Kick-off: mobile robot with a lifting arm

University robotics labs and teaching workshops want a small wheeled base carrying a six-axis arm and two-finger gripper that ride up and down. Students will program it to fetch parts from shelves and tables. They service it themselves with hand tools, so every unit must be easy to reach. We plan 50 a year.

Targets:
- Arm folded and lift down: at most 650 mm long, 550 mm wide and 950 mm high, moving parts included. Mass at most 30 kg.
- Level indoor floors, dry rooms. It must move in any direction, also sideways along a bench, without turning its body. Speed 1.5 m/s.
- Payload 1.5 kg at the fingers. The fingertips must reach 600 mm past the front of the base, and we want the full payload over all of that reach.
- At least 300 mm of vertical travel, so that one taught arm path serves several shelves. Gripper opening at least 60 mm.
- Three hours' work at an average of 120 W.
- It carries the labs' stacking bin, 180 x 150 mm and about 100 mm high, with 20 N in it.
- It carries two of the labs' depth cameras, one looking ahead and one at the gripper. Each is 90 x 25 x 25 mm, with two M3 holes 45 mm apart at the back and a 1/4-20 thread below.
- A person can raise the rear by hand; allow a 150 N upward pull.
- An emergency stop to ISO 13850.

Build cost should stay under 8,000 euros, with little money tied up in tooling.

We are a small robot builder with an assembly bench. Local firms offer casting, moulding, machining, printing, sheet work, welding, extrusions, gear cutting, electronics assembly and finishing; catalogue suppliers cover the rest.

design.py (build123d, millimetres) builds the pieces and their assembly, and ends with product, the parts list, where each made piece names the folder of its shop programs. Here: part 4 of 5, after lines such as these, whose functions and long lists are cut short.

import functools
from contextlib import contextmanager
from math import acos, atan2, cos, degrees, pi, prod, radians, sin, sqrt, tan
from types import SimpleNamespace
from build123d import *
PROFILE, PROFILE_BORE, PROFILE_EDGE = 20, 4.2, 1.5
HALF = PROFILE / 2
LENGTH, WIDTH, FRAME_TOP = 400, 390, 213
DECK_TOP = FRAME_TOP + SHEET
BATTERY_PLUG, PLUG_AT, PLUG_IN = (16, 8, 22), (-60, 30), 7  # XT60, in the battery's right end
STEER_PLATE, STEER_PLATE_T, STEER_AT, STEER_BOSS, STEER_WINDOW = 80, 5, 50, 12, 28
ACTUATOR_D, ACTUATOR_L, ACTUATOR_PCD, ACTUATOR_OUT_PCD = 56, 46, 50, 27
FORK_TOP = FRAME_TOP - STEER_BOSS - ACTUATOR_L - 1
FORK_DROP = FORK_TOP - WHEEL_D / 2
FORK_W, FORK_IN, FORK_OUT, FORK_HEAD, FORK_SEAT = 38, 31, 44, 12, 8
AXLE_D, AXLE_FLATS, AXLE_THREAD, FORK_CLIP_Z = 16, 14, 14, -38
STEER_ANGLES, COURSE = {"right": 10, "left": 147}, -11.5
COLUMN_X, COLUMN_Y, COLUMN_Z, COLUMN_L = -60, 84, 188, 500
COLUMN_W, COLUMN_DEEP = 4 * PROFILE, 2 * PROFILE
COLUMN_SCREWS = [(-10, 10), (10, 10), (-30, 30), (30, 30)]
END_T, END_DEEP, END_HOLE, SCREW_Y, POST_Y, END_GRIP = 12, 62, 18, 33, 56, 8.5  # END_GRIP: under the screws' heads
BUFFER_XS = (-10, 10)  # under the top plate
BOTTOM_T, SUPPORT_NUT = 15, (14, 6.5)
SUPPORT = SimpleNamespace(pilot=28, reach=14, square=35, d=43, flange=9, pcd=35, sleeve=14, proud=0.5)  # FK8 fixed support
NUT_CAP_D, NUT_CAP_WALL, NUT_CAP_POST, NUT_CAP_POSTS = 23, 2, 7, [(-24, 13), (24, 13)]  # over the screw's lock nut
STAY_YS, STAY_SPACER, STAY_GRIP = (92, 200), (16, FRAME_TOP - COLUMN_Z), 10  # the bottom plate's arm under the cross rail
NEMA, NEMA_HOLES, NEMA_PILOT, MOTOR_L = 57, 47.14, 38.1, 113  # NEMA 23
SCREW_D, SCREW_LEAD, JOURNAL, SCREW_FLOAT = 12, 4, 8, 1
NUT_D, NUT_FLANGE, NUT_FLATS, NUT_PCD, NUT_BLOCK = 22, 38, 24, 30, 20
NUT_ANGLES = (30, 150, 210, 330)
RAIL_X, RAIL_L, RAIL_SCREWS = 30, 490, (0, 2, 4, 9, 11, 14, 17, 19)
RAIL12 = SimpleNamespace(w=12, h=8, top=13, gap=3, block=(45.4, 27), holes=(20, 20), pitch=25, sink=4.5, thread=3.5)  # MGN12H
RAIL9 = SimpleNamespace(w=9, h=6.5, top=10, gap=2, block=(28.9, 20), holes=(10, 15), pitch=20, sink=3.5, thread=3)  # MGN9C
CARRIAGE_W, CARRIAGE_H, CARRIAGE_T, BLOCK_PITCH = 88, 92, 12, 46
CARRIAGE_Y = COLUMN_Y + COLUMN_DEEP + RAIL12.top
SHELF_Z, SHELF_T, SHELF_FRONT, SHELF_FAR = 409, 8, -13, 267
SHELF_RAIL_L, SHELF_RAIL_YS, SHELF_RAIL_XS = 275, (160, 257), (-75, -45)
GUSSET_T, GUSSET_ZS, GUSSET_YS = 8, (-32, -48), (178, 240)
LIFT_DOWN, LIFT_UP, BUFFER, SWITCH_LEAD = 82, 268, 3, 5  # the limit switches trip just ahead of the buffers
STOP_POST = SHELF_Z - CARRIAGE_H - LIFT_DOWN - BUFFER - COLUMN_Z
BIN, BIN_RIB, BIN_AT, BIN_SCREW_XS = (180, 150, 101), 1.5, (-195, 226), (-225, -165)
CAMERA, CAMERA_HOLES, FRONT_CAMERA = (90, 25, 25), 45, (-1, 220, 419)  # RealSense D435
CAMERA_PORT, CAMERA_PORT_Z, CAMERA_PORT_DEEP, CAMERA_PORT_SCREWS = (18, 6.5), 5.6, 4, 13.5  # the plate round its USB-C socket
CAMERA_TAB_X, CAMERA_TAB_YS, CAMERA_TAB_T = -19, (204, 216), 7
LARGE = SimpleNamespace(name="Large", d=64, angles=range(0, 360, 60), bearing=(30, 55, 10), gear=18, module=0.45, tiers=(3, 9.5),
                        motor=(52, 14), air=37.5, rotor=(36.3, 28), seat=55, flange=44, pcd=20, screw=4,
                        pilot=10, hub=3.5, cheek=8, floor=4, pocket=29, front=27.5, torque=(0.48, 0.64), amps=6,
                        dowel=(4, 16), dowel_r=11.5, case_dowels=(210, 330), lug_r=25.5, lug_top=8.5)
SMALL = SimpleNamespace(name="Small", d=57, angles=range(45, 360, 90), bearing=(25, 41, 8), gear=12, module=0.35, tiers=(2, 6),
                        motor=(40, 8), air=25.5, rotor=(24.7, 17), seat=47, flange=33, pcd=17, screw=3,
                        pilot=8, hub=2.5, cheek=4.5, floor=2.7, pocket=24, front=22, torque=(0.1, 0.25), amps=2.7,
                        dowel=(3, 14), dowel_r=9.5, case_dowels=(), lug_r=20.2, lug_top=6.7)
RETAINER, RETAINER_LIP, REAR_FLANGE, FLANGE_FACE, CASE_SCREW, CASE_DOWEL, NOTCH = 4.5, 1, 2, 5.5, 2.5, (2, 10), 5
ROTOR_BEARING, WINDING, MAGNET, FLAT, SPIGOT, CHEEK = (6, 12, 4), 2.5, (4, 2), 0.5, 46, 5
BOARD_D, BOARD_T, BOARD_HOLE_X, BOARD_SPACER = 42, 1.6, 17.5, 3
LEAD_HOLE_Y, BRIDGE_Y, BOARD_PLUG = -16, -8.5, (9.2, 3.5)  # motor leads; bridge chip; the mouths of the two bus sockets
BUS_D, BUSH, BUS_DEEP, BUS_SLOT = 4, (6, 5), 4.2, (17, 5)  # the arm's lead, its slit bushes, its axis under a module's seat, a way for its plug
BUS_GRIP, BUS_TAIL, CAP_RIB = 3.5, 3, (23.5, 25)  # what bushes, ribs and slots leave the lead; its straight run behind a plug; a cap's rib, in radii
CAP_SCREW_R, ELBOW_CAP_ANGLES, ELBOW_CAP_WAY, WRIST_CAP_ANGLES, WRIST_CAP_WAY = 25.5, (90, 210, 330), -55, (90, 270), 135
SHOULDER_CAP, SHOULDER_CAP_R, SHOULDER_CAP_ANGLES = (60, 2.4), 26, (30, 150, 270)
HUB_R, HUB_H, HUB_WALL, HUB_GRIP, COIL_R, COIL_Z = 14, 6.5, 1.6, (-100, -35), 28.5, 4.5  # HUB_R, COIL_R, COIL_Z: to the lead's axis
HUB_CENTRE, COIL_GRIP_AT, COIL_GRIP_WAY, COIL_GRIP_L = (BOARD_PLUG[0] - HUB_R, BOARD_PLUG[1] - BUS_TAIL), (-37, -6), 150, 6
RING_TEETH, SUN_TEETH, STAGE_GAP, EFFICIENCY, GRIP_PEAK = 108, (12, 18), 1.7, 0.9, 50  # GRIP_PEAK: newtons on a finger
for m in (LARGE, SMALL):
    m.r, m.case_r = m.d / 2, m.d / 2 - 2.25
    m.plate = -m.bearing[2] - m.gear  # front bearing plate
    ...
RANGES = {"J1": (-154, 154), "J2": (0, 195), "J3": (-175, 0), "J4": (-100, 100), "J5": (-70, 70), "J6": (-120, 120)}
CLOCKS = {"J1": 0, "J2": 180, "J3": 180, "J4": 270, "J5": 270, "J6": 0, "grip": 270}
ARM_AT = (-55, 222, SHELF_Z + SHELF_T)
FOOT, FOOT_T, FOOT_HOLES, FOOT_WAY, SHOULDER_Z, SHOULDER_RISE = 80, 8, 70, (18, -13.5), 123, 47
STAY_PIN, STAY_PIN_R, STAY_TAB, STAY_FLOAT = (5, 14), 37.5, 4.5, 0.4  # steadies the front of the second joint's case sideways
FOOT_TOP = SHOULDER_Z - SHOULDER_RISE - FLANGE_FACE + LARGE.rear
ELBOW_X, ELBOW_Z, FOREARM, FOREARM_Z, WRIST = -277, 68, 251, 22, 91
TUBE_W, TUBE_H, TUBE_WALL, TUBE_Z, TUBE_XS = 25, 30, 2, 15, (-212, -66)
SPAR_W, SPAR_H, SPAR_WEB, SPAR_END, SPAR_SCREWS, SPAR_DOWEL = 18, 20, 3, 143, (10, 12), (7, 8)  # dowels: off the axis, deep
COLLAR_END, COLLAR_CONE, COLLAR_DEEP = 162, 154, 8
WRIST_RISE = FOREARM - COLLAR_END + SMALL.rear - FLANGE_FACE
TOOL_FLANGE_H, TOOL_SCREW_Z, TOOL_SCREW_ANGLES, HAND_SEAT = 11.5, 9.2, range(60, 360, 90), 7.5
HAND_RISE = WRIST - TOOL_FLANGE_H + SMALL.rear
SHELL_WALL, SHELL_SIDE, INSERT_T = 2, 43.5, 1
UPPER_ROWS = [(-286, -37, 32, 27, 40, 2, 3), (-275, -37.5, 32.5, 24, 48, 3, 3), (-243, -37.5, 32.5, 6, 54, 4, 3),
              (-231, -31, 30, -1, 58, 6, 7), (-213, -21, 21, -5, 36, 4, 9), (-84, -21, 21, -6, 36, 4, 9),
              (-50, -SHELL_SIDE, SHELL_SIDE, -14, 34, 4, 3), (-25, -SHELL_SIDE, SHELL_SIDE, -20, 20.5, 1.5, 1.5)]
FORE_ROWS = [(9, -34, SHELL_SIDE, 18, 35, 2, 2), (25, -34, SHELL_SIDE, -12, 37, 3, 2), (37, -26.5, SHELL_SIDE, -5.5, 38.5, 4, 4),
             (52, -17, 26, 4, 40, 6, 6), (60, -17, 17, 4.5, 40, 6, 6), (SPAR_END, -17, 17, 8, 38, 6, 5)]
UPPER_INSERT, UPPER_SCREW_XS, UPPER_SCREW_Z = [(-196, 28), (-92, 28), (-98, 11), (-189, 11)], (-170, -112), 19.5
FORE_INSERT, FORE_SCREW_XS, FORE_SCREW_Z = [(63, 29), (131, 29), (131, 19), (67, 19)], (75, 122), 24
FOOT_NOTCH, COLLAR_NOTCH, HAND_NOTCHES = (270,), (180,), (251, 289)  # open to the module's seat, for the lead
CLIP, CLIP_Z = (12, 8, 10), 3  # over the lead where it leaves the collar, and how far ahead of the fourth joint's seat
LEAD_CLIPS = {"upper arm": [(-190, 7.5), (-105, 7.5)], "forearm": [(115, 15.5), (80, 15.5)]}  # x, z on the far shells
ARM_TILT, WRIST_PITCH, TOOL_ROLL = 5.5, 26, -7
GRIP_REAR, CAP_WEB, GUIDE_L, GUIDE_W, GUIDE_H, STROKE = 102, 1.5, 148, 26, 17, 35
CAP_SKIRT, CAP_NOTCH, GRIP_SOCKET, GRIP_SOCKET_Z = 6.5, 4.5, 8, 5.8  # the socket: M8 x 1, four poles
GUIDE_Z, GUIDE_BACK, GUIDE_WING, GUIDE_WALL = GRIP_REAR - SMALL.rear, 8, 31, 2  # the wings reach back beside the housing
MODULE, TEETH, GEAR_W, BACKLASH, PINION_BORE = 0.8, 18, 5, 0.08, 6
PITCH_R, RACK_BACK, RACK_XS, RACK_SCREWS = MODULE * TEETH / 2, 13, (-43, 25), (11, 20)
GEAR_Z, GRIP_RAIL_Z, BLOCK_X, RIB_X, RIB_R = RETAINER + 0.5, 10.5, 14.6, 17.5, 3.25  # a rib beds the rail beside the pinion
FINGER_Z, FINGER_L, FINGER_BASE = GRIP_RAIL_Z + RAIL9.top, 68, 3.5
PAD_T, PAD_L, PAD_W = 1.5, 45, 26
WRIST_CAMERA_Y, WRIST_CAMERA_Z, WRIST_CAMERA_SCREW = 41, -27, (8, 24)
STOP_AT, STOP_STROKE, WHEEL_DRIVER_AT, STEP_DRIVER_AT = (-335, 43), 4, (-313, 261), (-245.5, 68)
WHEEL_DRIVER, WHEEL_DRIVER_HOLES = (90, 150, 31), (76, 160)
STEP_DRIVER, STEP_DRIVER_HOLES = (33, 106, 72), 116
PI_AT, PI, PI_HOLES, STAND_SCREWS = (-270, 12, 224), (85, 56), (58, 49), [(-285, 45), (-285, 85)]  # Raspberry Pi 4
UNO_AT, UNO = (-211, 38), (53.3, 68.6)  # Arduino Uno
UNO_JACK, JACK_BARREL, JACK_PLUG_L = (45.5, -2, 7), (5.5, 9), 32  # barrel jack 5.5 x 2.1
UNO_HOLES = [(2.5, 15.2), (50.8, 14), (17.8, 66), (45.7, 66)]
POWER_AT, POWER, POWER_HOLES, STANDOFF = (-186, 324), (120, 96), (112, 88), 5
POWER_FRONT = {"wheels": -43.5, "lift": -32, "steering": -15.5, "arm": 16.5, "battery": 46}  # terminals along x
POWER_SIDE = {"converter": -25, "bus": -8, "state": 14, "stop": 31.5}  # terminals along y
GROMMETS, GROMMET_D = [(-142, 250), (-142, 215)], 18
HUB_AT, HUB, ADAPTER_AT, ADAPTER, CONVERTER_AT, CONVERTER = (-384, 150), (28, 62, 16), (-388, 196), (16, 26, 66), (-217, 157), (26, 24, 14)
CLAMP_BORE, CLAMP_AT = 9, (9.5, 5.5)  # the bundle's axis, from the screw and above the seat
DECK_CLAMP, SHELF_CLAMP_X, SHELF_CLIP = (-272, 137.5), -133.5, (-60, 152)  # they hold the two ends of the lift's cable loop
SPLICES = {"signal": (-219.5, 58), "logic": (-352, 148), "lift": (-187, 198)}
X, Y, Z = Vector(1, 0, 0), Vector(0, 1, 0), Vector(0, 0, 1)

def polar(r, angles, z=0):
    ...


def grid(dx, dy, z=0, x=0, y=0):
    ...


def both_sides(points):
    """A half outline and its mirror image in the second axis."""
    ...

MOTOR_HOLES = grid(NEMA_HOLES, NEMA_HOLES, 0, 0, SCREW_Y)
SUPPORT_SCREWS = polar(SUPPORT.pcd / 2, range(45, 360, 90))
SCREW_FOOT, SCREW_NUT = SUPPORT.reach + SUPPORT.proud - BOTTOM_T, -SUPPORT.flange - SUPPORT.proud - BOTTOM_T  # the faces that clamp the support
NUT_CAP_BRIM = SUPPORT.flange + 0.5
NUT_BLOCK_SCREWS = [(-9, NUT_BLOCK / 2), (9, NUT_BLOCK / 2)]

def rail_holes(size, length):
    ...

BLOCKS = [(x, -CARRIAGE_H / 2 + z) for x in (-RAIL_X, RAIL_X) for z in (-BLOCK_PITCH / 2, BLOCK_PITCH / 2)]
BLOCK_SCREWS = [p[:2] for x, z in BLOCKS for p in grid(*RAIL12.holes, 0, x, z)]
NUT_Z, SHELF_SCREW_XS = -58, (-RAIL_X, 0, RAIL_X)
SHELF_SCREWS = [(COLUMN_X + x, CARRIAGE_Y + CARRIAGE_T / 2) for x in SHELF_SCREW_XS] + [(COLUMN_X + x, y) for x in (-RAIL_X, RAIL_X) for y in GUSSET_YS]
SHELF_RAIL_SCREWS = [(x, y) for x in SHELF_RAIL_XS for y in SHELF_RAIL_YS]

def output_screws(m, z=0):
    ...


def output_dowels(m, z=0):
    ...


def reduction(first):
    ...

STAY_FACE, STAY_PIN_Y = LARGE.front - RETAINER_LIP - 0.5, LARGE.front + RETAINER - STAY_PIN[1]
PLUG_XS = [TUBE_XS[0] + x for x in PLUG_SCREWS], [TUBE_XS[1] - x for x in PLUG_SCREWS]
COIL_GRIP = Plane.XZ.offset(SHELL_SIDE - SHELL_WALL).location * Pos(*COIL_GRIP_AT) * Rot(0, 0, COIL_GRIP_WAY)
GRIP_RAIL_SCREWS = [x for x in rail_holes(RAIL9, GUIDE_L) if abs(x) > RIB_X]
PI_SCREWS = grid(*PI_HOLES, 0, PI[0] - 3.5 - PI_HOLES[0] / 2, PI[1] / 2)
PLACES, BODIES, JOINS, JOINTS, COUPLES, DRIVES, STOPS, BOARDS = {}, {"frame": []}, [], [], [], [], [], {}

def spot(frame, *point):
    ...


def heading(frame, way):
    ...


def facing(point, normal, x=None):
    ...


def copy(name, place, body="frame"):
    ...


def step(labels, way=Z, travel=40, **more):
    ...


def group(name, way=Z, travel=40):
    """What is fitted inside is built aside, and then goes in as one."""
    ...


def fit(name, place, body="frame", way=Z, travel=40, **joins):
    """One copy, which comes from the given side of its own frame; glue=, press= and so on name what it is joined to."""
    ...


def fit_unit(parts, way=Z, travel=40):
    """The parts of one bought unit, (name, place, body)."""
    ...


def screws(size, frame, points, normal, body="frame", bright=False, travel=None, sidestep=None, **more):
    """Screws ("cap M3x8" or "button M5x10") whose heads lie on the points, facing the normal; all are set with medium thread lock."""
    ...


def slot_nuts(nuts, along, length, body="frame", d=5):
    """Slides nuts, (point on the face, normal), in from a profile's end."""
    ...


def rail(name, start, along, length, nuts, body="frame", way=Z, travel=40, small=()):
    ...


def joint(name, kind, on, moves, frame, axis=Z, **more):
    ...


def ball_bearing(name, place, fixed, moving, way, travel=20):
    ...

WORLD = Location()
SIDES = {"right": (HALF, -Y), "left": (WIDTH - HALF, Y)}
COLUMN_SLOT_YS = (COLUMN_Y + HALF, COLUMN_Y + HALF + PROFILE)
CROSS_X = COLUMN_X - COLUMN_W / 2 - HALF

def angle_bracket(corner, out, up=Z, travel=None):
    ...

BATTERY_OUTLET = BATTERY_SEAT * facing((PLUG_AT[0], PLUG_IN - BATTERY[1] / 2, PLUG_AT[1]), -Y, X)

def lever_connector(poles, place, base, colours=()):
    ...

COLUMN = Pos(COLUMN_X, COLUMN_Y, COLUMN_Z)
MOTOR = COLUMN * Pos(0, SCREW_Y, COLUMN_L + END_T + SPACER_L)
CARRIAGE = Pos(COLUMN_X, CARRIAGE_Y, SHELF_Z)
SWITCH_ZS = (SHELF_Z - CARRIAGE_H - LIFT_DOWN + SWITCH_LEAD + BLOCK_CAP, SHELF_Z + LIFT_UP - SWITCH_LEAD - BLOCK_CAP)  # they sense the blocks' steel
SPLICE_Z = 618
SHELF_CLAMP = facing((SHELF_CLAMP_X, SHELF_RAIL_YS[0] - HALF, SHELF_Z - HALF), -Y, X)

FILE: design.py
def build_lift():
    left, right, front = COLUMN_X - COLUMN_W / 2, COLUMN_X + COLUMN_W / 2, COLUMN_Y + COLUMN_DEEP
    middle, screw = COLUMN_Z + COLUMN_L / 2, COLUMN * Pos(0, SCREW_Y, 0)
    rail_zs = [middle + rail_holes(RAIL12, RAIL_L)[k] for k in RAIL_SCREWS]
    with group("lift", Z, 70):
        column = fit("Column", COLUMN)
        slot_nuts([((right, y, FRAME_TOP + HALF), X) for y in COLUMN_SLOT_YS] + [((left, COLUMN_SLOT_YS[0], FRAME_TOP + PROFILE + HALF), -X)], Z, COLUMN_L)
        nuts = [((COLUMN_X + x, front, z), Y) for x in (-RAIL_X, RAIL_X) for z in rail_zs] + [((left, COLUMN_SLOT_YS[1], z), -X) for z in SWITCH_ZS]
        slot_nuts(nuts, Z, COLUMN_L, d=3)
        for x in (-RAIL_X, RAIL_X):
            blocks = [("Lift rail block", facing((COLUMN_X + x, front, SHELF_Z + z), Y, Z), "carriage") for u, z in BLOCKS if u == x]
            fit_unit([("Lift rail", facing((COLUMN_X + x, front, middle), Y, Z), "frame"), *blocks], Y, 20)
            screws("cap M3x8", WORLD, [(COLUMN_X + x, front + RAIL12.h - RAIL12.sink, z) for z in rail_zs], Y)
        with group("carriage", Z, COLUMN_L + 40):
            plate = fit("Carriage plate", CARRIAGE, "carriage")
            for x in (-RAIL_X, RAIL_X):
                fit("Gusset", CARRIAGE * facing((x - GUSSET_T / 2, CARRIAGE_T, 0), X, Y), "carriage", X, 20)
                screws("cap M4x16", CARRIAGE, [(x, 5, z) for z in GUSSET_ZS], -Y, "carriage")
            block = Pos(COLUMN_X, COLUMN_Y + SCREW_Y, SHELF_Z + NUT_Z)
            fit("Nut block", block, "carriage", -Y, 20)
            screws("cap M4x16", CARRIAGE, [(x, CARRIAGE_T - 3, NUT_Z + z) for x, z in NUT_BLOCK_SCREWS], Y, "carriage")
            spindle = fit_unit([("Ball screw", screw, "lift screw"), ("Ball nut", block, "carriage")], -Z, 400)
            screws("cap M3x16", block, polar(NUT_PCD / 2, NUT_ANGLES, -8), -Z, "carriage")
        screws("cap M3x10", CARRIAGE, [(x, CARRIAGE_T - 5, z) for x, z in BLOCK_SCREWS], Y, "carriage")
        buffers = []
        for name, end, way in (("Bottom plate", COLUMN * Rot(0, 180, 0), -Z), ("Top plate", COLUMN * Pos(0, 0, COLUMN_L), Z)):
            with group(name.lower(), way, 60):
                seat = fit(name, end)
                post = STOP_POST * (way == -Z)
                if not post:  # the screw's upper journal floats in this bearing
                    JOINS.append([ball_bearing("Screw bearing", end * Pos(0, SCREW_Y, 0), "frame", "lift screw", -Z)[0], seat, "press"])
                else:
                    seat = fit("Stop post", end * facing((0, POST_Y, 0), -Z))
                    screws("button M5x20", end, [(0, POST_Y, END_GRIP)], Z)
                buffers += [fit("Buffer", end * facing((x, POST_Y, -post), -Z), travel=10, glue=seat) for x in ((0,) if post else BUFFER_XS)]
            screws("button M5x20", end, [(x, y, END_GRIP) for x, y in COLUMN_SCREWS], Z)
        support = screw * Pos(0, 0, -BOTTOM_T)  # it takes the screw's thrust both ways
        fit_unit([("Screw support", support, "frame"), ("Screw support inner rings", support, "lift screw")], -Z, 40)
        screws("cap M3x12", support, [(x, y, 4 - SUPPORT.flange) for x, y, _ in SUPPORT_SCREWS], -Z)
        fit("Screw lock nut", screw * facing((0, 0, SCREW_NUT), -Z), "lift screw", travel=12)
        fit("Nut cap", support * Rot(0, 180, 0), travel=30)
        screws("button M3x16", support * Rot(0, 180, 0), [(x, y, NUT_CAP_BRIM + NUT_CAP_WALL) for x, y in NUT_CAP_POSTS], Z)
        coupling = fit("Coupling", screw * Pos(0, 0, COLUMN_L + END_T + 1.5) * Rot(0, 0, 60), "lift screw", clamp=spindle[0])
        step([copy("Motor spacer", COLUMN * Pos(x, y, COLUMN_L + END_T)) for x, y, _ in MOTOR_HOLES], Z, 50)
        parts = [(f"Stepper {name}", MOTOR, "frame") for name in ("stator", "flange", "cap", "outlet")]
        motor = fit_unit([*parts, ("Stepper rotor", MOTOR, "lift screw")], Z, 30)
        JOINS.append([coupling, motor[-1], "clamp"])
        screws("button M5x60", MOTOR, grid(NEMA_HOLES, NEMA_HOLES, 5), Z)
        for z in SWITCH_ZS:
            switch = facing((left, COLUMN_SLOT_YS[1], z), -X, Z)
            fit("Limit switch", switch, travel=20)
            screws("cap M3x8", switch, [(0, 0, 3)], Z)
        lever_connector(4, facing((COLUMN_X - 2, COLUMN_Y, SPLICE_Z), -Y, X), column, ("Orange", "Yellow", "Blue", "Brown"))
    for y in COLUMN_SLOT_YS:
        angle_bracket((right, y, FRAME_TOP), X)
    nuts = [((left, y, FRAME_TOP + HALF), X) for y, _ in SIDES.values()] + [((CROSS_X, y, FRAME_TOP), -Z) for y in STAY_YS]
    rail("Cross rail", (CROSS_X, 0, FRAME_TOP + HALF), Y, WIDTH, [*nuts, ((CROSS_X, COLUMN_SLOT_YS[0], FRAME_TOP + PROFILE), Z)], way=-Y, travel=WIDTH + 10)
    for y, _ in SIDES.values():
        angle_bracket((left, y, FRAME_TOP), X)
    angle_bracket((left, COLUMN_SLOT_YS[0], FRAME_TOP + PROFILE), -X)
    step([copy("Stay spacer", Pos(CROSS_X, y, COLUMN_Z)) for y in STAY_YS], -X, 20)
    screws("button M5x40", WORLD, [(CROSS_X, y, COLUMN_Z - STAY_GRIP) for y in STAY_YS], -Z)
    joint("lift", "slide", "frame", "carriage", Pos(COLUMN_X, CARRIAGE_Y, SHELF_Z), range=[-LIFT_DOWN, LIFT_UP])
    joint("lift screw", "hinge", "frame", "lift screw", screw)
    COUPLES.append({"follows": "lift screw", "drive": "lift", "ratio": -360 / SCREW_LEAD, "between": spindle, "unit": True})
    # The driver's current is set for 0.8 N m, which the screw bears; without power the motor's detent holds the arm's weight.
    DRIVES.append({"joint": "lift", "by": [motor[0], motor[-1]], "rated": 560, "peak": 1100, "speed": 60, "brake": False})
    STOPS.append({"joint": "lift", "at": -LIFT_DOWN, "between": [plate, buffers[0]]})
    STOPS.append({"joint": "lift", "at": LIFT_UP, "between": ["Shelf plate-1", buffers[1]]})


def depth_camera(place, body):
    return fit_unit([("Camera", place, body), ("Camera window", place, body)], heading(place, Z + Y), 20)


def build_shelf():
    body, top = "carriage", SHELF_Z + SHELF_T
    with group("shelf", Z, 40):
        plate = fit("Shelf plate", Pos(0, 0, SHELF_Z), body)
        for y in SHELF_RAIL_YS:
            nuts = [((x, y, SHELF_Z), Z) for x in SHELF_RAIL_XS + BIN_SCREW_XS]
            small = [(SHELF_CLAMP.position, -Y)] * (y == SHELF_RAIL_YS[0])
            rail("Shelf rail", (SHELF_FRONT - SHELF_RAIL_L, y, SHELF_Z - HALF), X, SHELF_RAIL_L, nuts, body, -Z, small=small)
        screws("button M5x10", WORLD, [(x, y, top - 3) for x, y in SHELF_RAIL_SCREWS], Z, body)
        with group("front camera", -Z, 40):
            fit("Front camera bracket", Pos(0, 0, SHELF_Z), body)
            camera = facing(FRONT_CAMERA, X, Y)
            depth_camera(camera, body)
            screws("button M3x8", camera, [(s * CAMERA_HOLES / 2, 0, -5) for s in (-1, 1)], -Z, body)
        screws("cap M3x14", WORLD, [(CAMERA_TAB_X, y, SHELF_Z - CAMERA_TAB_T) for y in CAMERA_TAB_YS], -Z, body)
    screws("button M4x14", WORLD, [(x, y, top - 2.5) for x, y in SHELF_SCREWS], Z, body)
    fit("Lead clip", Pos(*SHELF_CLIP, top) * Rot(90, 0, 0), body, Y, 10, glue=plate)
    fit("Cable clamp", SHELF_CLAMP, body, travel=15)
    screws("button M3x6", SHELF_CLAMP, [(0, 0, 2)], Z, body)
    fit("Bin", Pos(*BIN_AT, SHELF_Z), body)
    for y, aside in zip(SHELF_RAIL_YS, (Y * -18, None)):
        step([copy("Washer", Pos(x, y, SHELF_Z + 4), body) for x in BIN_SCREW_XS], *((aside.normalized(), 20) if aside else (Z, BIN[2] + 10)))
        screws("cap M5x10", WORLD, [(x, y, SHELF_Z + 5) for x in BIN_SCREW_XS], Z, body, True, BIN[2] + 10, aside)


def round_board(name, seat, body):
    """A board on two spacers; the seat's z points away from what carries it."""
    holes = [(s * BOARD_HOLE_X, 0) for s in (-1, 1)]
    step([copy("Board spacer", seat * Pos(*p), body) for p in holes], heading(seat, Z), 15)
    fit(name, seat * Pos(0, 0, BOARD_SPACER), body, travel=15)
    screws("cap M2x8", seat, [(*p, BOARD_SPACER + BOARD_T) for p in holes], Z, body)
    return body, seat * Pos(0, 0, BOARD_SPACER)

def module(name, m, at, turn, fixed, moving, speed, posed=0, output=None, retainer=None, stayed=False, **more):
    """One joint: motor, reducer, bearings and board in their housing.

    turn: its output's angle; posed: where in its range it stands; stayed: its retainer is screwed down later, when it has found its pin.
    """
    size, rotor, out, case, grip = m.name, f"{name} rotor", at * Rot(0, 0, turn), at * Rot(0, 0, CLOCKS[name]), name == "grip"
    gears, ratio, axis = "Gripper" if grip else size, reduction(grip), -Z if grip else Z
    front, back, length = heading(at, Z), heading(at, -Z), -m.rear + 10
    housing = fit(f"{size} housing", case, fixed)
    fit(f"{size} front plate", at, fixed, Z, length, glue=housing)
    windings = [(f"{size} stator winding", at * Pos(0, 0, z), fixed) for z in (m.stack, m.stack - m.motor[1] - WINDING)]
    stator = fit_unit([(f"{size} stator", at, fixed), *windings], back, length)[0]
    JOINS.append([stator, housing, "glue"])
    with group(rotor, back, length + 10):
        shaft = fit(f"{size} rotor shaft", at, rotor)
        magnets = fit(f"{size} rotor", at, rotor, Z, length, glue=shaft)
        for z, way in ((m.plate - 1, front), (m.back, back)):
            inner = ball_bearing("Rotor bearing", at * Pos(0, 0, z - ROTOR_BEARING[2]), fixed, rotor, way)[1]
            JOINS.append([inner, shaft, "press"])
        sun = fit(f"{gears} sun gear", at, rotor, Z, 15, press=shaft)
        fit("Encoder magnet", at * Pos(0, 0, m.wall - 0.5), rotor, -Z, 10, glue=shaft)
    plate = fit(f"{size} rear plate", case, fixed, -Z, 20)
    for p in polar(m.case_r, m.case_dowels, m.rear + REAR_FLANGE - CASE_DOWEL[1] / 2 - 1):
        fit(f"Dowel {CASE_DOWEL[0]}", case * Pos(*p), fixed, -Z, 12, press=housing)
    seat = case * Pos(0, 0, m.wall) * Rot(0, 180, 0)
    fit("Thermal pad", seat * Pos(0, BRIDGE_Y - 0.5), fixed, travel=10, glue=plate)  # it sticks by its own tack
    BOARDS[name] = round_board("Joint board", seat, fixed)
    with group(f"{name} output", front, 40):  # built on the bench, where the bearing is pressed on by its inner ring
        flange = fit(output or f"{size} output flange", out, moving)
        if not grip:  # two dowels clock link, flange and planet carrier
            for p in output_dowels(m, FLANGE_FACE + m.floor - m.dowel[1] - 0.2):
                fit(f"Dowel {m.dowel[0]}", out * Pos(*p), moving, travel=m.dowel[1] + 6, press=flange)
            step([copy(f"{size} seal", at * Pos(0, 0, 2.4), moving)], back, 10, in_place="opened")
        fit(retainer or f"{size} retainer", at if grip else case, fixed, -axis, 30)
        inner = fit_unit([(f"{size} bearing outer ring", at, fixed), (f"{size} bearing inner ring", at, moving)], back, 20)[1]
        ring_gear, carrier = fit_unit([(f"{gears} ring gear", at, fixed), (f"{gears} planet carrier", out, moving)], back, 20)
    JOINS.extend([[flange, inner, "press"], [ring_gear, housing, "glue"]])
    if not stayed:
        screw_retainer(m, at, fixed)
    joint(name, "hinge", fixed, moving, at, axis, range=[0, OPENING] if grip else [end - posed for end in RANGES[name]], **more)
    joint(rotor, "hinge", fixed, rotor, at, axis)
    COUPLES.append({"follows": rotor, "drive": name, "ratio": ratio, "between": [sun, carrier], "unit": True})
    rated, peak = (EFFICIENCY * ratio * torque for torque in m.torque)  # the large motor's peak is what the board's 8 A give
    if grip:  # its board limits the current to what rail and fingers bear
        peak = 2 * GRIP_PEAK * PITCH_R / 1000
    DRIVES.append({"joint": name, "by": [stator, magnets], "rated": round(rated, 2), "peak": round(peak, 2), "speed": speed, "brake": False})


def screw_retainer(m, at, body):
    screws("cap M2.5x8", at, polar(m.case_r, m.angles, RETAINER - CASE_SCREW), Z, body)


def case_screws(m, at, body, grip=CHEEK - CASE_SCREW, size="cap M2.5x10", travel=None):
    screws(size, at, polar(m.case_r, m.angles, m.rear - grip), -Z, body, travel=travel)


def flange_screws(m, out, body):
    """Six screws clamp link, flange and planet carrier; the large joints' are of grade 12.9, and hold 60 N m by friction."""
    screws("cap M4x20" if m is LARGE else "button M3x16", out, output_screws(m, FLANGE_FACE + m.floor), Z, body)


def shells(name, link, body, face, seat, xs, z, screw):
    for label, side in (("right", -1), ("left", 1)):
        shell = fit(f"{name} shell {label}", link, body, Y * side, 45)
        screws(screw, link, [(x, side * (seat + 3), z) for x in xs], Y * side, body)
        insert = copy(f"{name} insert", link * facing((0, side * face + (side < 0) * INSERT_T, 0), -Y, X), body)
        step([insert], heading(link, Y * side), 10)
        JOINS.append([insert, shell, "glue"])  # tape: it peels off to reach the screws
    for x, height in LEAD_CLIPS[body]:
        fit("Lead clip", link * Pos(x, face, height), body, Y, 10, glue=shell)


def bushes(owner, module_at, m, angles, body):
    """They are put round the lead, and laid with it into the notches under a module."""
    for p in polar(SPIGOT / 2 + 0.3, angles, m.rear - BUS_DEEP):
        label = copy("Cable bush", module_at * facing(p, Vector(*p[:2]).normalized()), body)
        step([label], heading(module_at, Z), 12)
        JOINS.append([label, owner, "glue"])


def cap_seat(at, m):
    return at * Pos(0, 0, m.rear - CHEEK) * Rot(180, 0, 0)


def joint_cap(name, at, m, angles, body):
    place = cap_seat(at, m)
    fit(name, place, body, travel=15)
    screws("cap M2.5x8", place, polar(CAP_SCREW_R, angles, 3.5), Z, body, bright=True)


ALONG_X, ALONG_Y = Rot(0, 90, 0), Rot(-90, 0, 0)
BASE = Pos(*ARM_AT)
UPPER = BASE * Pos(0, 0, SHOULDER_Z) * Rot(0, -ARM_TILT, 0)
FORE = UPPER * Pos(ELBOW_X, 0, ELBOW_Z)
CENTRE = FORE * Pos(FOREARM, 0, FOREARM_Z)
HAND = CENTRE * Rot(0, WRIST_PITCH, 0)
TOOL = HAND * ALONG_X * Rot(0, 0, 90 + TOOL_ROLL)
GUIDE = TOOL * Pos(0, 0, GUIDE_Z)
J1 = BASE * Pos(0, 0, FOOT_TOP - LARGE.rear)
J2 = BASE * Pos(0, LARGE.front, SHOULDER_Z) * ALONG_Y
J3 = FORE * Pos(0, LARGE.front, 0) * ALONG_Y
J4 = FORE * Pos(COLLAR_END - SMALL.rear, 0, FOREARM_Z) * ALONG_X
J5 = CENTRE * Pos(0, SMALL.front, 0) * ALONG_Y
J6 = HAND * Pos(WRIST - TOOL_FLANGE_H, 0, 0) * ALONG_X
GRIP_OUTLET = TOOL * facing((-SMALL.r, 0, WRIST + GRIP_SOCKET_Z), -X, Z)
OPENING = degrees(STROKE / PITCH_R)


def build_gripper():
    body, m = "gripper", SMALL
    module("grip", m, GUIDE, 90, body, "pinion", 640, output="Pinion flange", retainer="Guide frame")
    out = GUIDE * Rot(0, 0, 90)
    screws("button M3x10", out, output_screws(m, RETAINER - 2.3), Z, "pinion")
    pinion = fit("Pinion", out * Pos(0, 0, GEAR_Z), "pinion", travel=15, glue="Pinion flange-1")  # on a flat, with retaining compound
    with group("gripper cap", heading(TOOL, -Z), 20):
        fit("Gripper cap", TOOL * Pos(0, 0, WRIST), body)
        fit("Gripper socket", GRIP_OUTLET, body, travel=10)
    case_screws(m, GUIDE, body, GRIP_REAR - WRIST + CAP_SKIRT - CAP_NOTCH, "cap M2.5x20")
    halves = {"left finger": GUIDE, "right finger": GUIDE * Rot(0, 0, 180)}
    racks = [fit("Rack", half * Pos(0, 0, GEAR_Z), finger, travel=20) for finger, half in halves.items()]
    blocks = [("Gripper rail block", half * Pos(BLOCK_X, 0, GRIP_RAIL_Z), finger) for finger, half in halves.items()]
    blocks = fit_unit([("Gripper rail", GUIDE * Pos(0, 0, GRIP_RAIL_Z), body), *blocks], heading(GUIDE, Z), 20)[1:]
    heads = [(x, 0, GRIP_RAIL_Z + RAIL9.h - RAIL9.sink) for x in sorted(GRIP_RAIL_SCREWS, key=abs)]
    screws("cap M3x8", GUIDE, heads[2:], Z, body)
    screws("cap M3x8", GUIDE, heads[:2], Z, body, aside={block: list(heading(half, X) * (STROKE - 1)) for block, half in zip(blocks, halves.values())})
    for (finger, half), block, rack in zip(halves.items(), blocks, racks):
        base = half * Pos(0, 0, FINGER_Z)
        with group(finger, heading(half, Z), 30):
            label = fit("Finger", base, finger)
            fit("Finger pad", base * facing((PAD_T, 0, FINGER_L - PAD_L / 2), -X, Z), finger, travel=10, glue=label)
        screws("button M3x6", base, grid(*RAIL9.holes, FINGER_BASE, BLOCK_X), Z, finger, bright=True)
        screws("cap M2x8", half, [(x, RACK_BACK + 3.5, GEAR_Z + GEAR_W / 2) for x in RACK_SCREWS], Y, finger)
        joint(finger, "slide", body, finger, half * Pos(BLOCK_X, 0, FINGER_Z), X, range=[0, STROKE])
        COUPLES.append({"follows": finger, "drive": "grip", "ratio": radians(PITCH_R), "between": [rack, pinion]})
        STOPS.append({"joint": finger, "at": STROKE, "between": [block, "Guide frame-1"]})
    STOPS.append({"joint": "left finger", "at": 0, "between": ["Finger pad-1", "Finger pad-2"]})
    with group("wrist camera", heading(GUIDE, Y), 30):
        fit("Wrist camera bracket", GUIDE, body)
        depth_camera(GUIDE * Pos(0, WRIST_CAMERA_Y + CAMERA[1] / 2, WRIST_CAMERA_Z), body)
        fit("Tripod screw", GUIDE * facing((0, WRIST_CAMERA_Y - 4, WRIST_CAMERA_Z + CAMERA[2] - 9), -Y), body, travel=15)
    screws("cap M2.5x8", GUIDE, [(s * WRIST_CAMERA_SCREW[0], WRIST_CAMERA_SCREW[1], RETAINER + 4) for s in (-1, 1)], Z, body)


def build_arm():
    big, small = LARGE, SMALL
    with group("arm base", Z, 30):
        bushes(fit("Arm foot", BASE, "carriage"), J1, big, FOOT_NOTCH, "carriage")
        with group("J1", Z, 20):
            module("J1", big, J1, 0, "carriage", "shoulder", 180)  # the column stands within this range: the host plans round it
        case_screws(big, J1, "carriage", FOOT_TOP - FOOT_T + 1, "cap M2.5x14")
        BOARDS["controller"] = round_board("Arm controller board", BASE * Pos(0, 0, BOARD_SPACER) * Rot(0, 180, 0), "carriage")
        with group("shoulder bracket", Z, 40):
            bracket = fit("Shoulder bracket", J1 * Pos(0, 0, FLANGE_FACE), "shoulder")
            fit(f"Dowel {STAY_PIN[0]}", BASE * facing((0, STAY_PIN_Y, SHOULDER_Z - STAY_PIN_R), Y), "shoulder", travel=20, press=bracket)
        flange_screws(big, J1, "shoulder")
        with group("J2", Y, 75):
            module("J2", big, J2, -ARM_TILT, "shoulder", "upper arm", 195, retainer="Shoulder retainer", stayed=True, after={"J3": -90})
        case_screws(big, J2, "shoulder")
        screw_retainer(big, J2, "shoulder")
        fit("Shoulder cap", cap_seat(J2, big), "shoulder", travel=15)
        screws("countersunk M3x6", cap_seat(J2, big), polar(SHOULDER_CAP_R, SHOULDER_CAP_ANGLES, SHOULDER_CAP[1]), Z, "shoulder")
    for s in (-1, 1):
        screws("button M5x14", BASE, [p for p in grid(FOOT_HOLES, FOOT_HOLES, FOOT_T) if p[1] * s > 0], Z, "carriage", sidestep=Y * 8 * s)
    with group("upper arm", Y, 90):  # the epoxy sets in a jig that holds the two seats parallel
        tube = fit("Upper arm tube", UPPER * Pos(0, 0, TUBE_Z), "upper arm")
        fit("Root bracket", UPPER, "upper arm", X, 40, glue=tube)
        fit("Elbow bracket", UPPER, "upper arm", -X, 40, glue=tube)
        screws("button M4x10", UPPER, [(x, 0, TUBE_Z + TUBE_H / 2) for x in PLUG_XS[0] + PLUG_XS[1]], Z, "upper arm")
    flange_screws(big, J2 * Rot(0, 0, -ARM_TILT), "upper arm")
    with group("J3", Y, 75):
        module("J3", big, J3, 0, "upper arm", "forearm", 180)
    case_screws(big, J3, "upper arm")
    joint_cap("Elbow cap", J3, big, ELBOW_CAP_ANGLES, "upper arm")
    shells("Upper arm", UPPER, "upper arm", UPPER_ROWS[4][2], TUBE_W / 2, UPPER_SCREW_XS, UPPER_SCREW_Z, "cap M2x5")
    with group("forearm", Y, 90):
        spar, collar = fit("Forearm spar", FORE, "forearm"), FORE * Pos(SPAR_END, 0, FOREARM_Z) * ALONG_X
        for s in (-1, 1):
            fit(f"Dowel {small.dowel[0]}", collar * Pos(s * SPAR_DOWEL[0], 0, -SPAR_DOWEL[1]), "forearm", travel=15, press=spar)
        fit("Wrist collar", collar, "forearm", travel=20)
        screws("button M3x16", collar, grid(*SPAR_SCREWS[::-1], COLLAR_END - SPAR_END - 10), Z, "forearm")
        with group("J4", heading(J4, Z), 20):
            module("J4", small, J4, 0, "forearm", "wrist", 225)
        case_screws(small, J4, "forearm", 9, "cap M2.5x16", 40)
        fit("Cable clip", J4 * Pos(0, 0, small.rear + CLIP_Z), "forearm", -X, 10, glue=f"Small housing-{len(PLACES['Small housing'])}")
        fit("Wrist bracket", CENTRE * Pos(-WRIST_RISE, 0, 0) * ALONG_X, "wrist")
        flange_screws(small, J4, "wrist")
        with group("J5", Y, 60):
            module("J5", small, J5, WRIST_PITCH + 90, "wrist", "hand", 225, WRIST_PITCH, after={"J3": -45})
        case_screws(small, J5, "wrist")
        joint_cap("Wrist cap", J5, small, WRIST_CAP_ANGLES, "wrist")
        with group("hand", Y, 70):
            bracket = HAND * Pos(HAND_RISE, 0, 0) * Rot(0, -90, 0)
            bushes(fit("Hand bracket", bracket, "hand"), J6, small, HAND_NOTCHES, "hand")
            with group("J6", heading(J6, Z), 20):
                module("J6", small, J6, 90 + TOOL_ROLL, "hand", "gripper", 225, TOOL_ROLL, "Tool flange")
            case_screws(small, J6, "hand", HAND_SEAT, "cap M2.5x14")
            flange_screws(small, J6 * Rot(0, 0, 90 + TOOL_ROLL), "gripper")
        flange_screws(small, J5 * Rot(0, 0, WRIST_PITCH + 90), "hand")
        with group("gripper", heading(TOOL, Z), 20):
            build_gripper()
        for p in polar(small.r, TOOL_SCREW_ANGLES, WRIST - TOOL_FLANGE_H + TOOL_SCREW_Z):
            screws("countersunk M3x10", TOOL, [p], Vector(*p[:2]).normalized(), "gripper", bright=True)
        fit("Gripper plug", GRIP_OUTLET, "gripper", travel=10)
    flange_screws(big, J3, "forearm")
    shells("Forearm", FORE, "forearm", FORE_ROWS[-1][2], SPAR_W / 2, FORE_SCREW_XS, FORE_SCREW_Z, "button M3x6")


LEVEL = Pos(0, 0, DECK_TOP)
LOOP_CLAMP = LEVEL * Pos(*DECK_CLAMP) * Rot(0, 0, 90)
WHEELS, STEPPER, UNO_SEAT, POWER_SEAT = LEVEL * Pos(*WHEEL_DRIVER_AT), LEVEL * Pos(*STEP_DRIVER_AT), LEVEL * Pos(*UNO_AT, STANDOFF), LEVEL * Pos(*POWER_AT, STANDOFF)
COMPUTER, UNO_SOCKET = facing((PI_AT[0], PI_AT[1], PI_AT[2] + PI[1]), -X, Y), UNO_SEAT * Pos(15.2, -6, BOARD_T + 5.5)
PLUGS = {"wheel supply": WHEELS * facing((WHEEL_DRIVER[0] / 2, -14, 19), X, Z), "CAN": LEVEL * Pos(*ADAPTER_AT, ADAPTER[2]),
         "right wheel": WHEELS * facing((-10, -WHEEL_DRIVER[1] / 2, 17), -Y, Z), "left wheel": WHEELS * facing((-10, WHEEL_DRIVER[1] / 2, 17), Y, Z),
         "step signals": STEPPER * Pos(5, -28, STEP_DRIVER[2]), "step power": STEPPER * Pos(5, 31, STEP_DRIVER[2])}


def driver(name, place, plugs):
    return fit_unit([(name, place, "frame"), *((f"{name} plug {poles} way", PLUGS[plug], "frame") for plug, poles in plugs.items())], Z, 90)[0]


def build_deck(deck):
    stop = LEVEL * Pos(*STOP_AT)
    fit("Stop background", stop, travel=10, glue=deck)  # ahead of the switch, whose button is wider than the ring's bore
    button = fit_unit([("Stop switch", stop, "frame"), ("Stop button", stop, "stop button")], Z, 30)
    joint("stop", "slide", "frame", "stop button", stop, range=[-STOP_STROKE, 0], holds_by=button)
    fit("Stop switch nut", stop, way=-Z, travel=25)
    fit("Stop contact block", stop * Pos(0, 0, -47), way=-Z, travel=15)
    step([copy("Grommet", Pos(*at, FRAME_TOP)) for at in GROMMETS], Z, 15)
    driver("Wheel driver", WHEELS, {"wheel supply": 10, "right wheel": 6, "left wheel": 6})
    screws("cap M3x5", WHEELS, grid(*WHEEL_DRIVER_HOLES, 2), Z, bright=True)
    with group("computer", Z, 70):
        fit("Computer stand", LEVEL)
        JOINS.append([*fit_unit([("Computer", COMPUTER, "frame"), ("Computer sockets", COMPUTER, "frame")], -X, 15), "solder"])
        step([copy("Tapping screw", COMPUTER * Pos(x, y, BOARD_T)) for x, y, _ in PI_SCREWS], -X, 10)
    screws("button M3x6", LEVEL, [(*p, 3) for p in STAND_SCREWS], Z)
    driver("Stepper driver", STEPPER, {"step signals": 6, "step power": 6})
    screws("cap M3x5", STEPPER, [(0, s * STEP_DRIVER_HOLES / 2, 2) for s in (-1, 1)], Z, bright=True)
    for seat, holes in ((UNO_SEAT, UNO_HOLES), (POWER_SEAT, grid(*POWER_HOLES))):
        step([copy("Deck spacer", seat * Pos(p[0], p[1], -STANDOFF)) for p in holes], Z, 15)
        if seat is UNO_SEAT:
            board, socket = fit_unit([("Lift controller", seat, "frame"), ("Lift controller socket", UNO_SOCKET, "frame")], Z, 20)
            JOINS.append([board, socket, "solder"])
            fit("USB plug", UNO_SOCKET, way=-Y, travel=15, press=socket)  # the sockets' springs grip their plugs
            fit("Jack plug", seat * facing(UNO_JACK, -Y), travel=15, press=board)
        else:
            fit("Power board", seat, travel=20)
        screws("cap M3x10", seat, [(p[0], p[1], BOARD_T) for p in holes], Z)
    fit("Cable clamp", LOOP_CLAMP, travel=15)
    screws("cap M3x5", LOOP_CLAMP, [(0, 0, 2)], Z, bright=True)
    fit("USB hub", LEVEL * Pos(*HUB_AT), glue=deck)  # the small units stand on foam tape, and peel off
    JOINS.append([driver("CAN adapter", LEVEL * Pos(*ADAPTER_AT), {"CAN": 4}), deck, "glue"])
    fit("Converter", LEVEL * Pos(*CONVERTER_AT), glue=deck)
    lever_connector(2, LEVEL * Pos(*SPLICES["signal"]), deck)
    lever_connector(4, LEVEL * Pos(*SPLICES["logic"]), deck, ("Orange", "Orange", "Blue", "Blue"))
    lever_connector(4, LEVEL * Pos(*SPLICES["lift"]) * Rot(0, 0, 90), deck, ("Blue", "Blue", "Orange", "Orange"))


# ---------------------------------------------------------------- cables
CABLES = []  # some of the plugs at their ends are left out
RED, DARK, WHITE, BLUE, YELLOW, ORANGE, GREEN = "#c8323a", "#1c1c1e", "#e8e8ea", "#2f6fc2", "#e0b62a", "#e8702a", "#2a9a58"


def via(*points, body="frame", frame=WORLD):
    return [(body, spot(frame, *p)) for p in points]


def cable(d, colour, *runs):
    """A lead through the points of its runs, in their order."""
    bodies, points = zip(*(stop for run in runs for stop in run))
    chords = [Vector(), *((b - a) / (b - a).length ** 2 for a, b in zip(points, points[1:])), Vector()]
    ways = [(before + after).normalized() for before, after in zip(chords, chords[1:])]  # along the circle through a point and its neighbours
    CABLES.append({"d": d, "finish": f"{colour} plastic", "through": [[body, list(p), list(way)] for body, p, way in zip(bodies, points, ways)]})


def plug_end(name, along=0, up=0):
    """Leaves a driver's terminal plug."""
    return via((6, along, 5 + up), (14, along, 5 + up), frame=PLUGS[name])


def power_end(name, along=0):
    """Enters a terminal of the power board."""
    high, (x, y) = BOARD_T + 5, (POWER[0] / 2, POWER[1] / 2)
    points = [(POWER_FRONT[name] + along, -y - out, high) if name in POWER_FRONT else (-x - out, POWER_SIDE[name] + along, high) for out in (6, -1)]
    return via(*points, frame=POWER_SEAT)


def splice_end(name, side, pole):
    """Leaves a lever connector on the deck."""
    return via((pole, side * 19, 5), (pole, side * 25, 5), frame=LEVEL * Pos(*SPLICES[name]) * Rot(0, 0, 90 * (name == "lift")))


def hub_end(along):
    return via((0, along, HUB[2] + 10), (0, along, HUB[2]), frame=LEVEL * Pos(*HUB_AT))


def up_through(grommet, dx, dy):
    return via((dx, dy, -14), (dx, dy, 4), frame=LEVEL * Pos(*GROMMETS[grommet]))


def on_board(name, side, *points):
    """Leaves one of a round board's two sockets; further points are (across, towards the mouths' side, above the board)."""
    body, frame = BOARDS[name]
    x, y = side * BOARD_PLUG[0], BOARD_PLUG[1]
    return via((x, y, BOARD_T + 2.1), (x, y - BUS_TAIL, BOARD_T + 2.1), *((side * u, -v, BOARD_T + w) for u, v, w in points), body=body, frame=frame)


def through_notch(module_at, m, angle, body):
    """Outwards through a bush under a module."""
    return via(*(polar(r, [angle], m.rear - BUS_DEEP)[0] for r in (SPIGOT / 2, SPIGOT / 2 + BUSH[1])), body=body, frame=module_at)


def under_cap(module_at, m, way, side, body):
    """Outwards along a joint cap's channel, under its rib."""
    points = [(r, side * (BUS_D / 2 + 0.1), BUS_D / 2) for r in (CAP_RIB[0] - 1.5, CAP_RIB[1] + 1.5)]
    return via(*points, body=body, frame=cap_seat(module_at, m) * Rot(0, 0, way))


def clamped(place, across, up, way, body="frame"):
    """Through a cable clamp, off its bundle's axis."""
    return via(*((CLAMP_AT[0] + across, y * way, CLAMP_AT[1] + up) for y in (-7, 7)), body=body, frame=place)


def lift_loop(beside):
    """Hangs from the shelf to the clamp on the deck, long enough for the whole stroke."""
    hanging = via((-124, 135 + beside, 500), (-150, 135 + beside, 520), body="carriage") + via((-340, 137 + beside, 285), (-336, 140 + beside, 250), (-306, 145 + beside / 2, 226))
    return hanging + clamped(LOOP_CLAMP, 0.36 * beside, 1.95 if beside else -1.9, -1)


def to_hub(beside, along):
    """From the clamp on the deck back to the hub."""
    return via((-252, 147 + beside / 2, 238), (-270, 144 + beside, 260), (-320, 130 + beside, 266), (-366, 137 + beside, 260)) + hub_end(along)


def lay_supplies():
    for colour, s in ((RED, 1), (DARK, -1)):
        pole = 2.5 * s
        outlet = via(*((pole * 1.4, 0, BATTERY_PLUG[2] + out) for out in (0, 6)), frame=BATTERY_OUTLET)
        cable(3.5, colour, outlet, via((-360, 44, 154 + pole), (-245, 52, 154 + pole), (-215, 130, 172 + pole), (-170, 245 - pole, 180)), up_through(0, pole, 1), power_end("battery", pole))
        cable(3, colour, plug_end("wheel supply", -15 + pole), via((-252, 262 + pole, 261), (-236 + pole, 250, 250), (-230 + pole, 257, 231)), power_end("wheels", pole))
        cable(2.2, colour, splice_end("lift", 1, pole), via((-222 + pole, 214, 224), (-218 + pole, 250, 226)), power_end("lift", pole))
        cable(2.2, colour, plug_end("step power", -10 + pole), via((-210, 90 + pole, 278), (-190 + pole, 115, 243), (-162 + pole, 160, 226), (-152 + pole, 186, 222)), splice_end("lift", -1, pole)[::-1])
        cable(1.8, colour, via((-217 + pole, 169, 222), (-220 + pole, 178, 222), (-241 + pole, 205, 222), (-254 + pole, 260, 222), (-257 + pole, 288, 225)), power_end("converter", pole))
        cable(1.8, YELLOW if s > 0 else DARK, via((-230, 157 + pole, 222), (-245, 162 + pole, 224), (-296, 163 + pole, 222), (-322, 163 + pole, 224), (-340, 176 + pole, 224)), splice_end("logic", 1, pole)[::-1])
        outer = via((22, 20 + pole / 2, 24 - pole), (5, 24, 22 - pole / 2), (0, 26, 13), (0, 23.5, 7.5), (0, 19, 5), frame=LEVEL * Pos(*SPLICES["logic"]) * Pos(3 * pole, 0))
        cable(1.8, YELLOW if s > 0 else DARK, via((-230, 165, 222), (-245, 169, 222), (-290, 169, 225), frame=Pos(0, pole / 2)), outer)  # the hub's pair
        cable(1.6, colour, splice_end("logic", -1, pole), via((-352 + pole, 98, 246), (-318, 80 + pole, 272), (-286, 84 + pole, 290)), via((73 + s, -6, 4), (73 + s, 3, 3.3), frame=COMPUTER))
        cable(1.6, colour, splice_end("logic", -1, 3 * pole), via((-358 + 2 * pole, 112, 226 + pole), (-372, 110 + pole / 2, 225), (-376 + pole / 2, 119, 224)))
        stop = via((-345, 43, 176), (-353, 40, 174), (-355, 0, 160), (-345, -16, 192), (-354, -6, 234), (-378, 54, 245), (-392, 126, 262), (-386, 168, 262),
                   (-369, 205, 240), (-366, 262, 222), (-364, 345, 219), (-335, 368, 219), (-268, 357, 223), frame=Pos(0, 0.7 * s, 0.7 * s))
        cable(1.8, DARK, stop, power_end("stop", pole))
    cable(3, DARK, via((0, 0, JACK_PLUG_L), (0, 0, JACK_PLUG_L + 6), frame=UNO_SEAT * facing(UNO_JACK, -Y)), via((-174, -25, 221), (-203, -22, 203), (-212, 10, 184), (-180, 150, 190), (-166, 215, 196), (-150, 238, 194)),
          up_through(0, 0, -3.5), via((-152, 238, 236), (-185, 226, 240), (-206, 190, 238), (-208, 178, 226), (-208, 169, 222)))


def lay_drives():
    for side, s, runs in (("right", -1, [(-88, 106, 142), (-140, 108, 150), (-200, 118, 152), (-202, 180, 160), (-154, 207, 176)]),
                          ("left", 1, [(-105, 288, 144), (-150, 305, 150), (-204, 292, 152), (-202, 232, 160), (-154, 220, 176)])):  # slack for the steering
        steering, y = f"{side} steering", STEER_AT if s < 0 else WIDTH - STEER_AT
        fork = Pos(-STEER_AT, y, FORK_TOP) * Rot(0, 0, STEER_ANGLES[side])
        axle = via((0, FORK_OUT + 10, -FORK_DROP), (0, FORK_OUT + 15, -FORK_DROP), (0, FORK_OUT + 28.5, 13 - FORK_DROP), (0, FORK_OUT + 22, -63.5), (0, FORK_OUT + 10, -57),
                   *((0, FORK_OUT + 3.5, FORK_CLIP_Z + end) for end in (-7, 0, 7)), (5 * s, FORK_OUT + 6, -18), body=steering, frame=fork)
        deck = [(-158, 176, 240), (-200, 140, 234), (-280, 130, 230), (-316, 156, 250)] if s < 0 else [(-160, 232, 246), (-225, 262, 256), (-290, 330, 268), (-318, 342, 268)]
        cable(4.5, DARK, axle, via(*runs), up_through(1, -2.2, 2.6 * s), via(*deck), plug_end(f"{side} wheel")[::-1])
        case = via(*((-STEER_AT - r, y, FRAME_TOP - 40) for r in (ACTUATOR_D / 2, ACTUATOR_D / 2 + 15)), (-127, y - s * 22, 178), (-130, 215 + 22 * s, 184))
        cable(4, DARK, case, up_through(1, 3, 3 * s), via((-150, 224 + 3 * s, 257), (-192 + 3 * s, 246, 242)), power_end("steering", 5 * s))
    outlet, top = MOTOR_L - 7, SPLICE_Z + 19
    sleeve = via((0, -1 - NEMA / 2, outlet), (0, -5 - NEMA / 2, outlet - 1.5), frame=MOTOR) + via((-60, 72, 822), (-63, 73, 770), (-67, 76, 700))
    cable(7, DARK, sleeve, via((-64, 77, top + 24)))
    for k, colour in enumerate((RED, GREEN, BLUE, DARK)):
        pole = k - 1.5
        cable(1.6, colour, via((-64 + 1.6 * pole, 77, top + 24), (COLUMN_X - 2 + 5 * pole, COLUMN_Y - 5, top + 5), (COLUMN_X - 2 + 5 * pole, COLUMN_Y - 5, top)))
    cable(7, DARK, via((-61, 79, top - 38), (-59, 78, 560), (-41, 74, 474), (-40, 72, 387), (-67, 72, 316), (-108, 76, 299), (-162, 85, 308), (-200, 98, 298)), plug_end("step power", 5)[::-1])


def lay_signals():
    cable(4, BLUE, via((0, -36, 0), (-1, -42, 0.5), frame=UNO_SOCKET), via((-222, -24, 232), (-262, -24, 238), (-312, -2, 238), (-362, 24, 236), (-372, 75, 240),
                                                                            (-378, 150, 270), (-374, 212, 290), (-366, 218, 266), (-378, 176, 256)), hub_end(22))
    cable(3.5, DARK, via((-384, 119, 224), (-382, 105, 223), (-345, 82, 220), (-312, 56, 221), (-308, 8, 224), (-297, -11, 229)), via((-10, 47, 13.5), (6, 47, 13.5), frame=COMPUTER))
    cable(3, DARK, via((-380, 192, 224), (-371, 191, 224), (-364, 184, 238), (-372, 165, 252)), hub_end(9))
    cable(3, DARK, plug_end("CAN", -5), via((-362, 172, 300), (-351, 122, 275), (-326, 117, 245), (-288, 125, 232), (-248, 150, 232), (-248, 215, 232), (-253, 285, 232), (-260, 312, 232)), power_end("bus", 5))
    cable(3, WHITE, plug_end("CAN", 5), via((-358, 212, 276), (-342, 190, 262), (-290, 169, 258), (-246, 158, 247), (-228, 190, 255), (-244, 228, 264)), plug_end("wheel supply", 10)[::-1])
    cable(3, WHITE, plug_end("wheel supply", 20), via((-254, 240, 268), (-252, 280, 262), (-258, 302, 242)), power_end("bus", -5))
    header = lambda x, y: via((x, y, 16), (x, y, 10), frame=UNO_SEAT)
    cable(1.4, ORANGE, power_end("state", 7.5)[::-1], via((-262, 335, 244), (-258, 290, 270), (-258, 240, 274)), plug_end("wheel supply", 2.5)[::-1])
    cable(3, DARK, power_end("state", -2.5)[::-1], via((-260, 324, 240), (-247, 280, 246), (-241, 200, 244), (-224, 135, 243), (-211, 106, 246)), header(2.5, 60))
    for z, way, run, pin in ((SWITCH_ZS[1], -1, [(-110, 112, 610), (-112, 108, 520), (-156, 112, 434), (-190, 105, 373), (-197, 101, 315), (-172, 97, 261)], 57),
                             (SWITCH_ZS[0], 1, [(-120, 110, 268), (-142, 92, 256)], 50)):
        cable(3, DARK, via((-108, 123, z + 6 * way), (-108, 122, z + 16 * way), *run), header(50.8, pin))
    cable(1.4, ORANGE, plug_end("step signals", 12.5), via((-216, 58, 290), (-206, 50, 258), (-212, 30, 236)), splice_end("signal", -1, 2.5)[::-1])
    cable(1.4, ORANGE, splice_end("signal", 1, 2.5), via((-214, 90, 236)), header(2.5, 48))
    cable(1.4, BLUE, header(50.8, 41)[::-1], via((-146, 50, 236), (-152, 14, 232), (-173, -6, 236), (-200, -2, 242), (-216, 19, 262), (-218, 26, 288)), plug_end("step signals", -2.5, -0.7)[::-1])
    link = both_sides([(5, 6, 5.7), (5.5, 11, 7), (5, 15, 8), (3, 18, 8.5)])  # from PUL- over DIR+ to a twin ferrule in DIR
    cable(1.4, BLUE, via(*((out, 2.5 + along, up) for along, out, up in link), frame=PLUGS["step signals"]))
    cable(1.4, YELLOW, plug_end("step signals", 2.5), via((-214, 46, 296), (-206, 66, 266)), header(2.5, 36))
    front = via((CAMERA_PORT_DEEP - CAMERA[0] / 2, 0, CAMERA_PORT_Z), (-CAMERA[0] / 2 - 10, -1, CAMERA_PORT_Z), body="carriage", frame=facing(FRONT_CAMERA, X, Y))
    front += via((2, 148, 402), (-5, 134, 410), (-10, 140, 445), (-30, 152, 482), (-41, 152, 470), (-37, 152, 432), body="carriage")
    front += via(*((x, 0, 3) for x in (12, 6, -6, -12)), (-26, -1, 16), (-42, -5, 62), body="carriage", frame=Pos(*SHELF_CLIP, SHELF_Z + SHELF_T))
    cable(3.5, DARK, front, lift_loop(5), to_hub(5, -6))
    lens = GUIDE * Pos(0, WRIST_CAMERA_Y + CAMERA[1] / 2, WRIST_CAMERA_Z + CAMERA_PORT_Z)  # the wrist camera's lead hangs slack at wrist, elbow and foot
    wrist = via((CAMERA_PORT_DEEP - CAMERA[0] / 2, 0, 0), (-CAMERA[0] / 2 - 4, -1, -1), (-48, -16, -12), (-20, -24, -20), (12, -24, -26), (31, -42, -32), body="gripper", frame=lens)
    wrist += via((68, 60, -20), body="hand", frame=HAND) + via((5, 100, -66), body="wrist", frame=CENTRE)
    clips = lambda link, face, way: [(x + way * end, face + 3, z) for x, z in LEAD_CLIPS[link] for end in (-6, 6)]
    wrist += via((192, 74, -12), (158, 36, 14), (136, 22, 15.5), *clips("forearm", FORE_ROWS[-1][2], -1), (60, 24, 17), (42, 44, 16), (26, 47.5, 14), (-8, 47, 13), (-24, 47, -8), body="forearm", frame=FORE)
    wrist += via((-284, 47, 36), (-250, 42, 22), (-215, 27, 10), *clips("upper arm", UPPER_ROWS[4][2], 1), (-84, 26, 7.5), (-54, 45.5, 6), (-18, 47, -4), body="upper arm", frame=UPPER)
    wrist += via((14, 62, 85), body="shoulder", frame=BASE) + via((14, 106, 20), (-16, 106, -56), (-52, 38, -78), (-63, -52, -61), (-67, -77, -42), body="carriage", frame=BASE)
    cable(3.5, DARK, wrist, clamped(SHELF_CLAMP, 2.6, 0, 1, "carriage"), lift_loop(-5), to_hub(-5, -20))


def shoulder_coil():
    """Up the slot in the shoulder's cap, twice loosely round its hub, and into the shell's jaws. J2's stroke winds it half a turn tighter."""
    seat, rise, drop = cap_seat(J2, LARGE), 105, 1.3  # rise: the angle round the hub in which it climbs out of the slot
    ramp = [polar(HUB_R, [-a], (COIL_Z + drop) * sin(pi / 2 * a / rise) ** 2 - drop)[0] for a in range(rise // 5, rise + 1, rise // 5)]
    inner = COIL_R - BUS_D  # the first turn lies inside the second
    turns = [(inner - 5, [-150]), (inner - 1.5, [-185]), (inner, range(-225, -506, -35)), (COIL_R - 1.5, [-545]), (COIL_R, range(-585, -831, -35))]
    coil = [p for r, angles in turns for p in polar(r, angles, COIL_Z)]
    fixed = via(*ramp, body="shoulder", frame=seat * Pos(*HUB_CENTRE)) + via(*coil, body="shoulder", frame=seat)
    return fixed + via((-23.5, -39, -17), body="upper arm", frame=UPPER) + via((-4, 0, -2.5), (4, 0, -2.5), body="upper arm", frame=UPPER * COIL_GRIP)
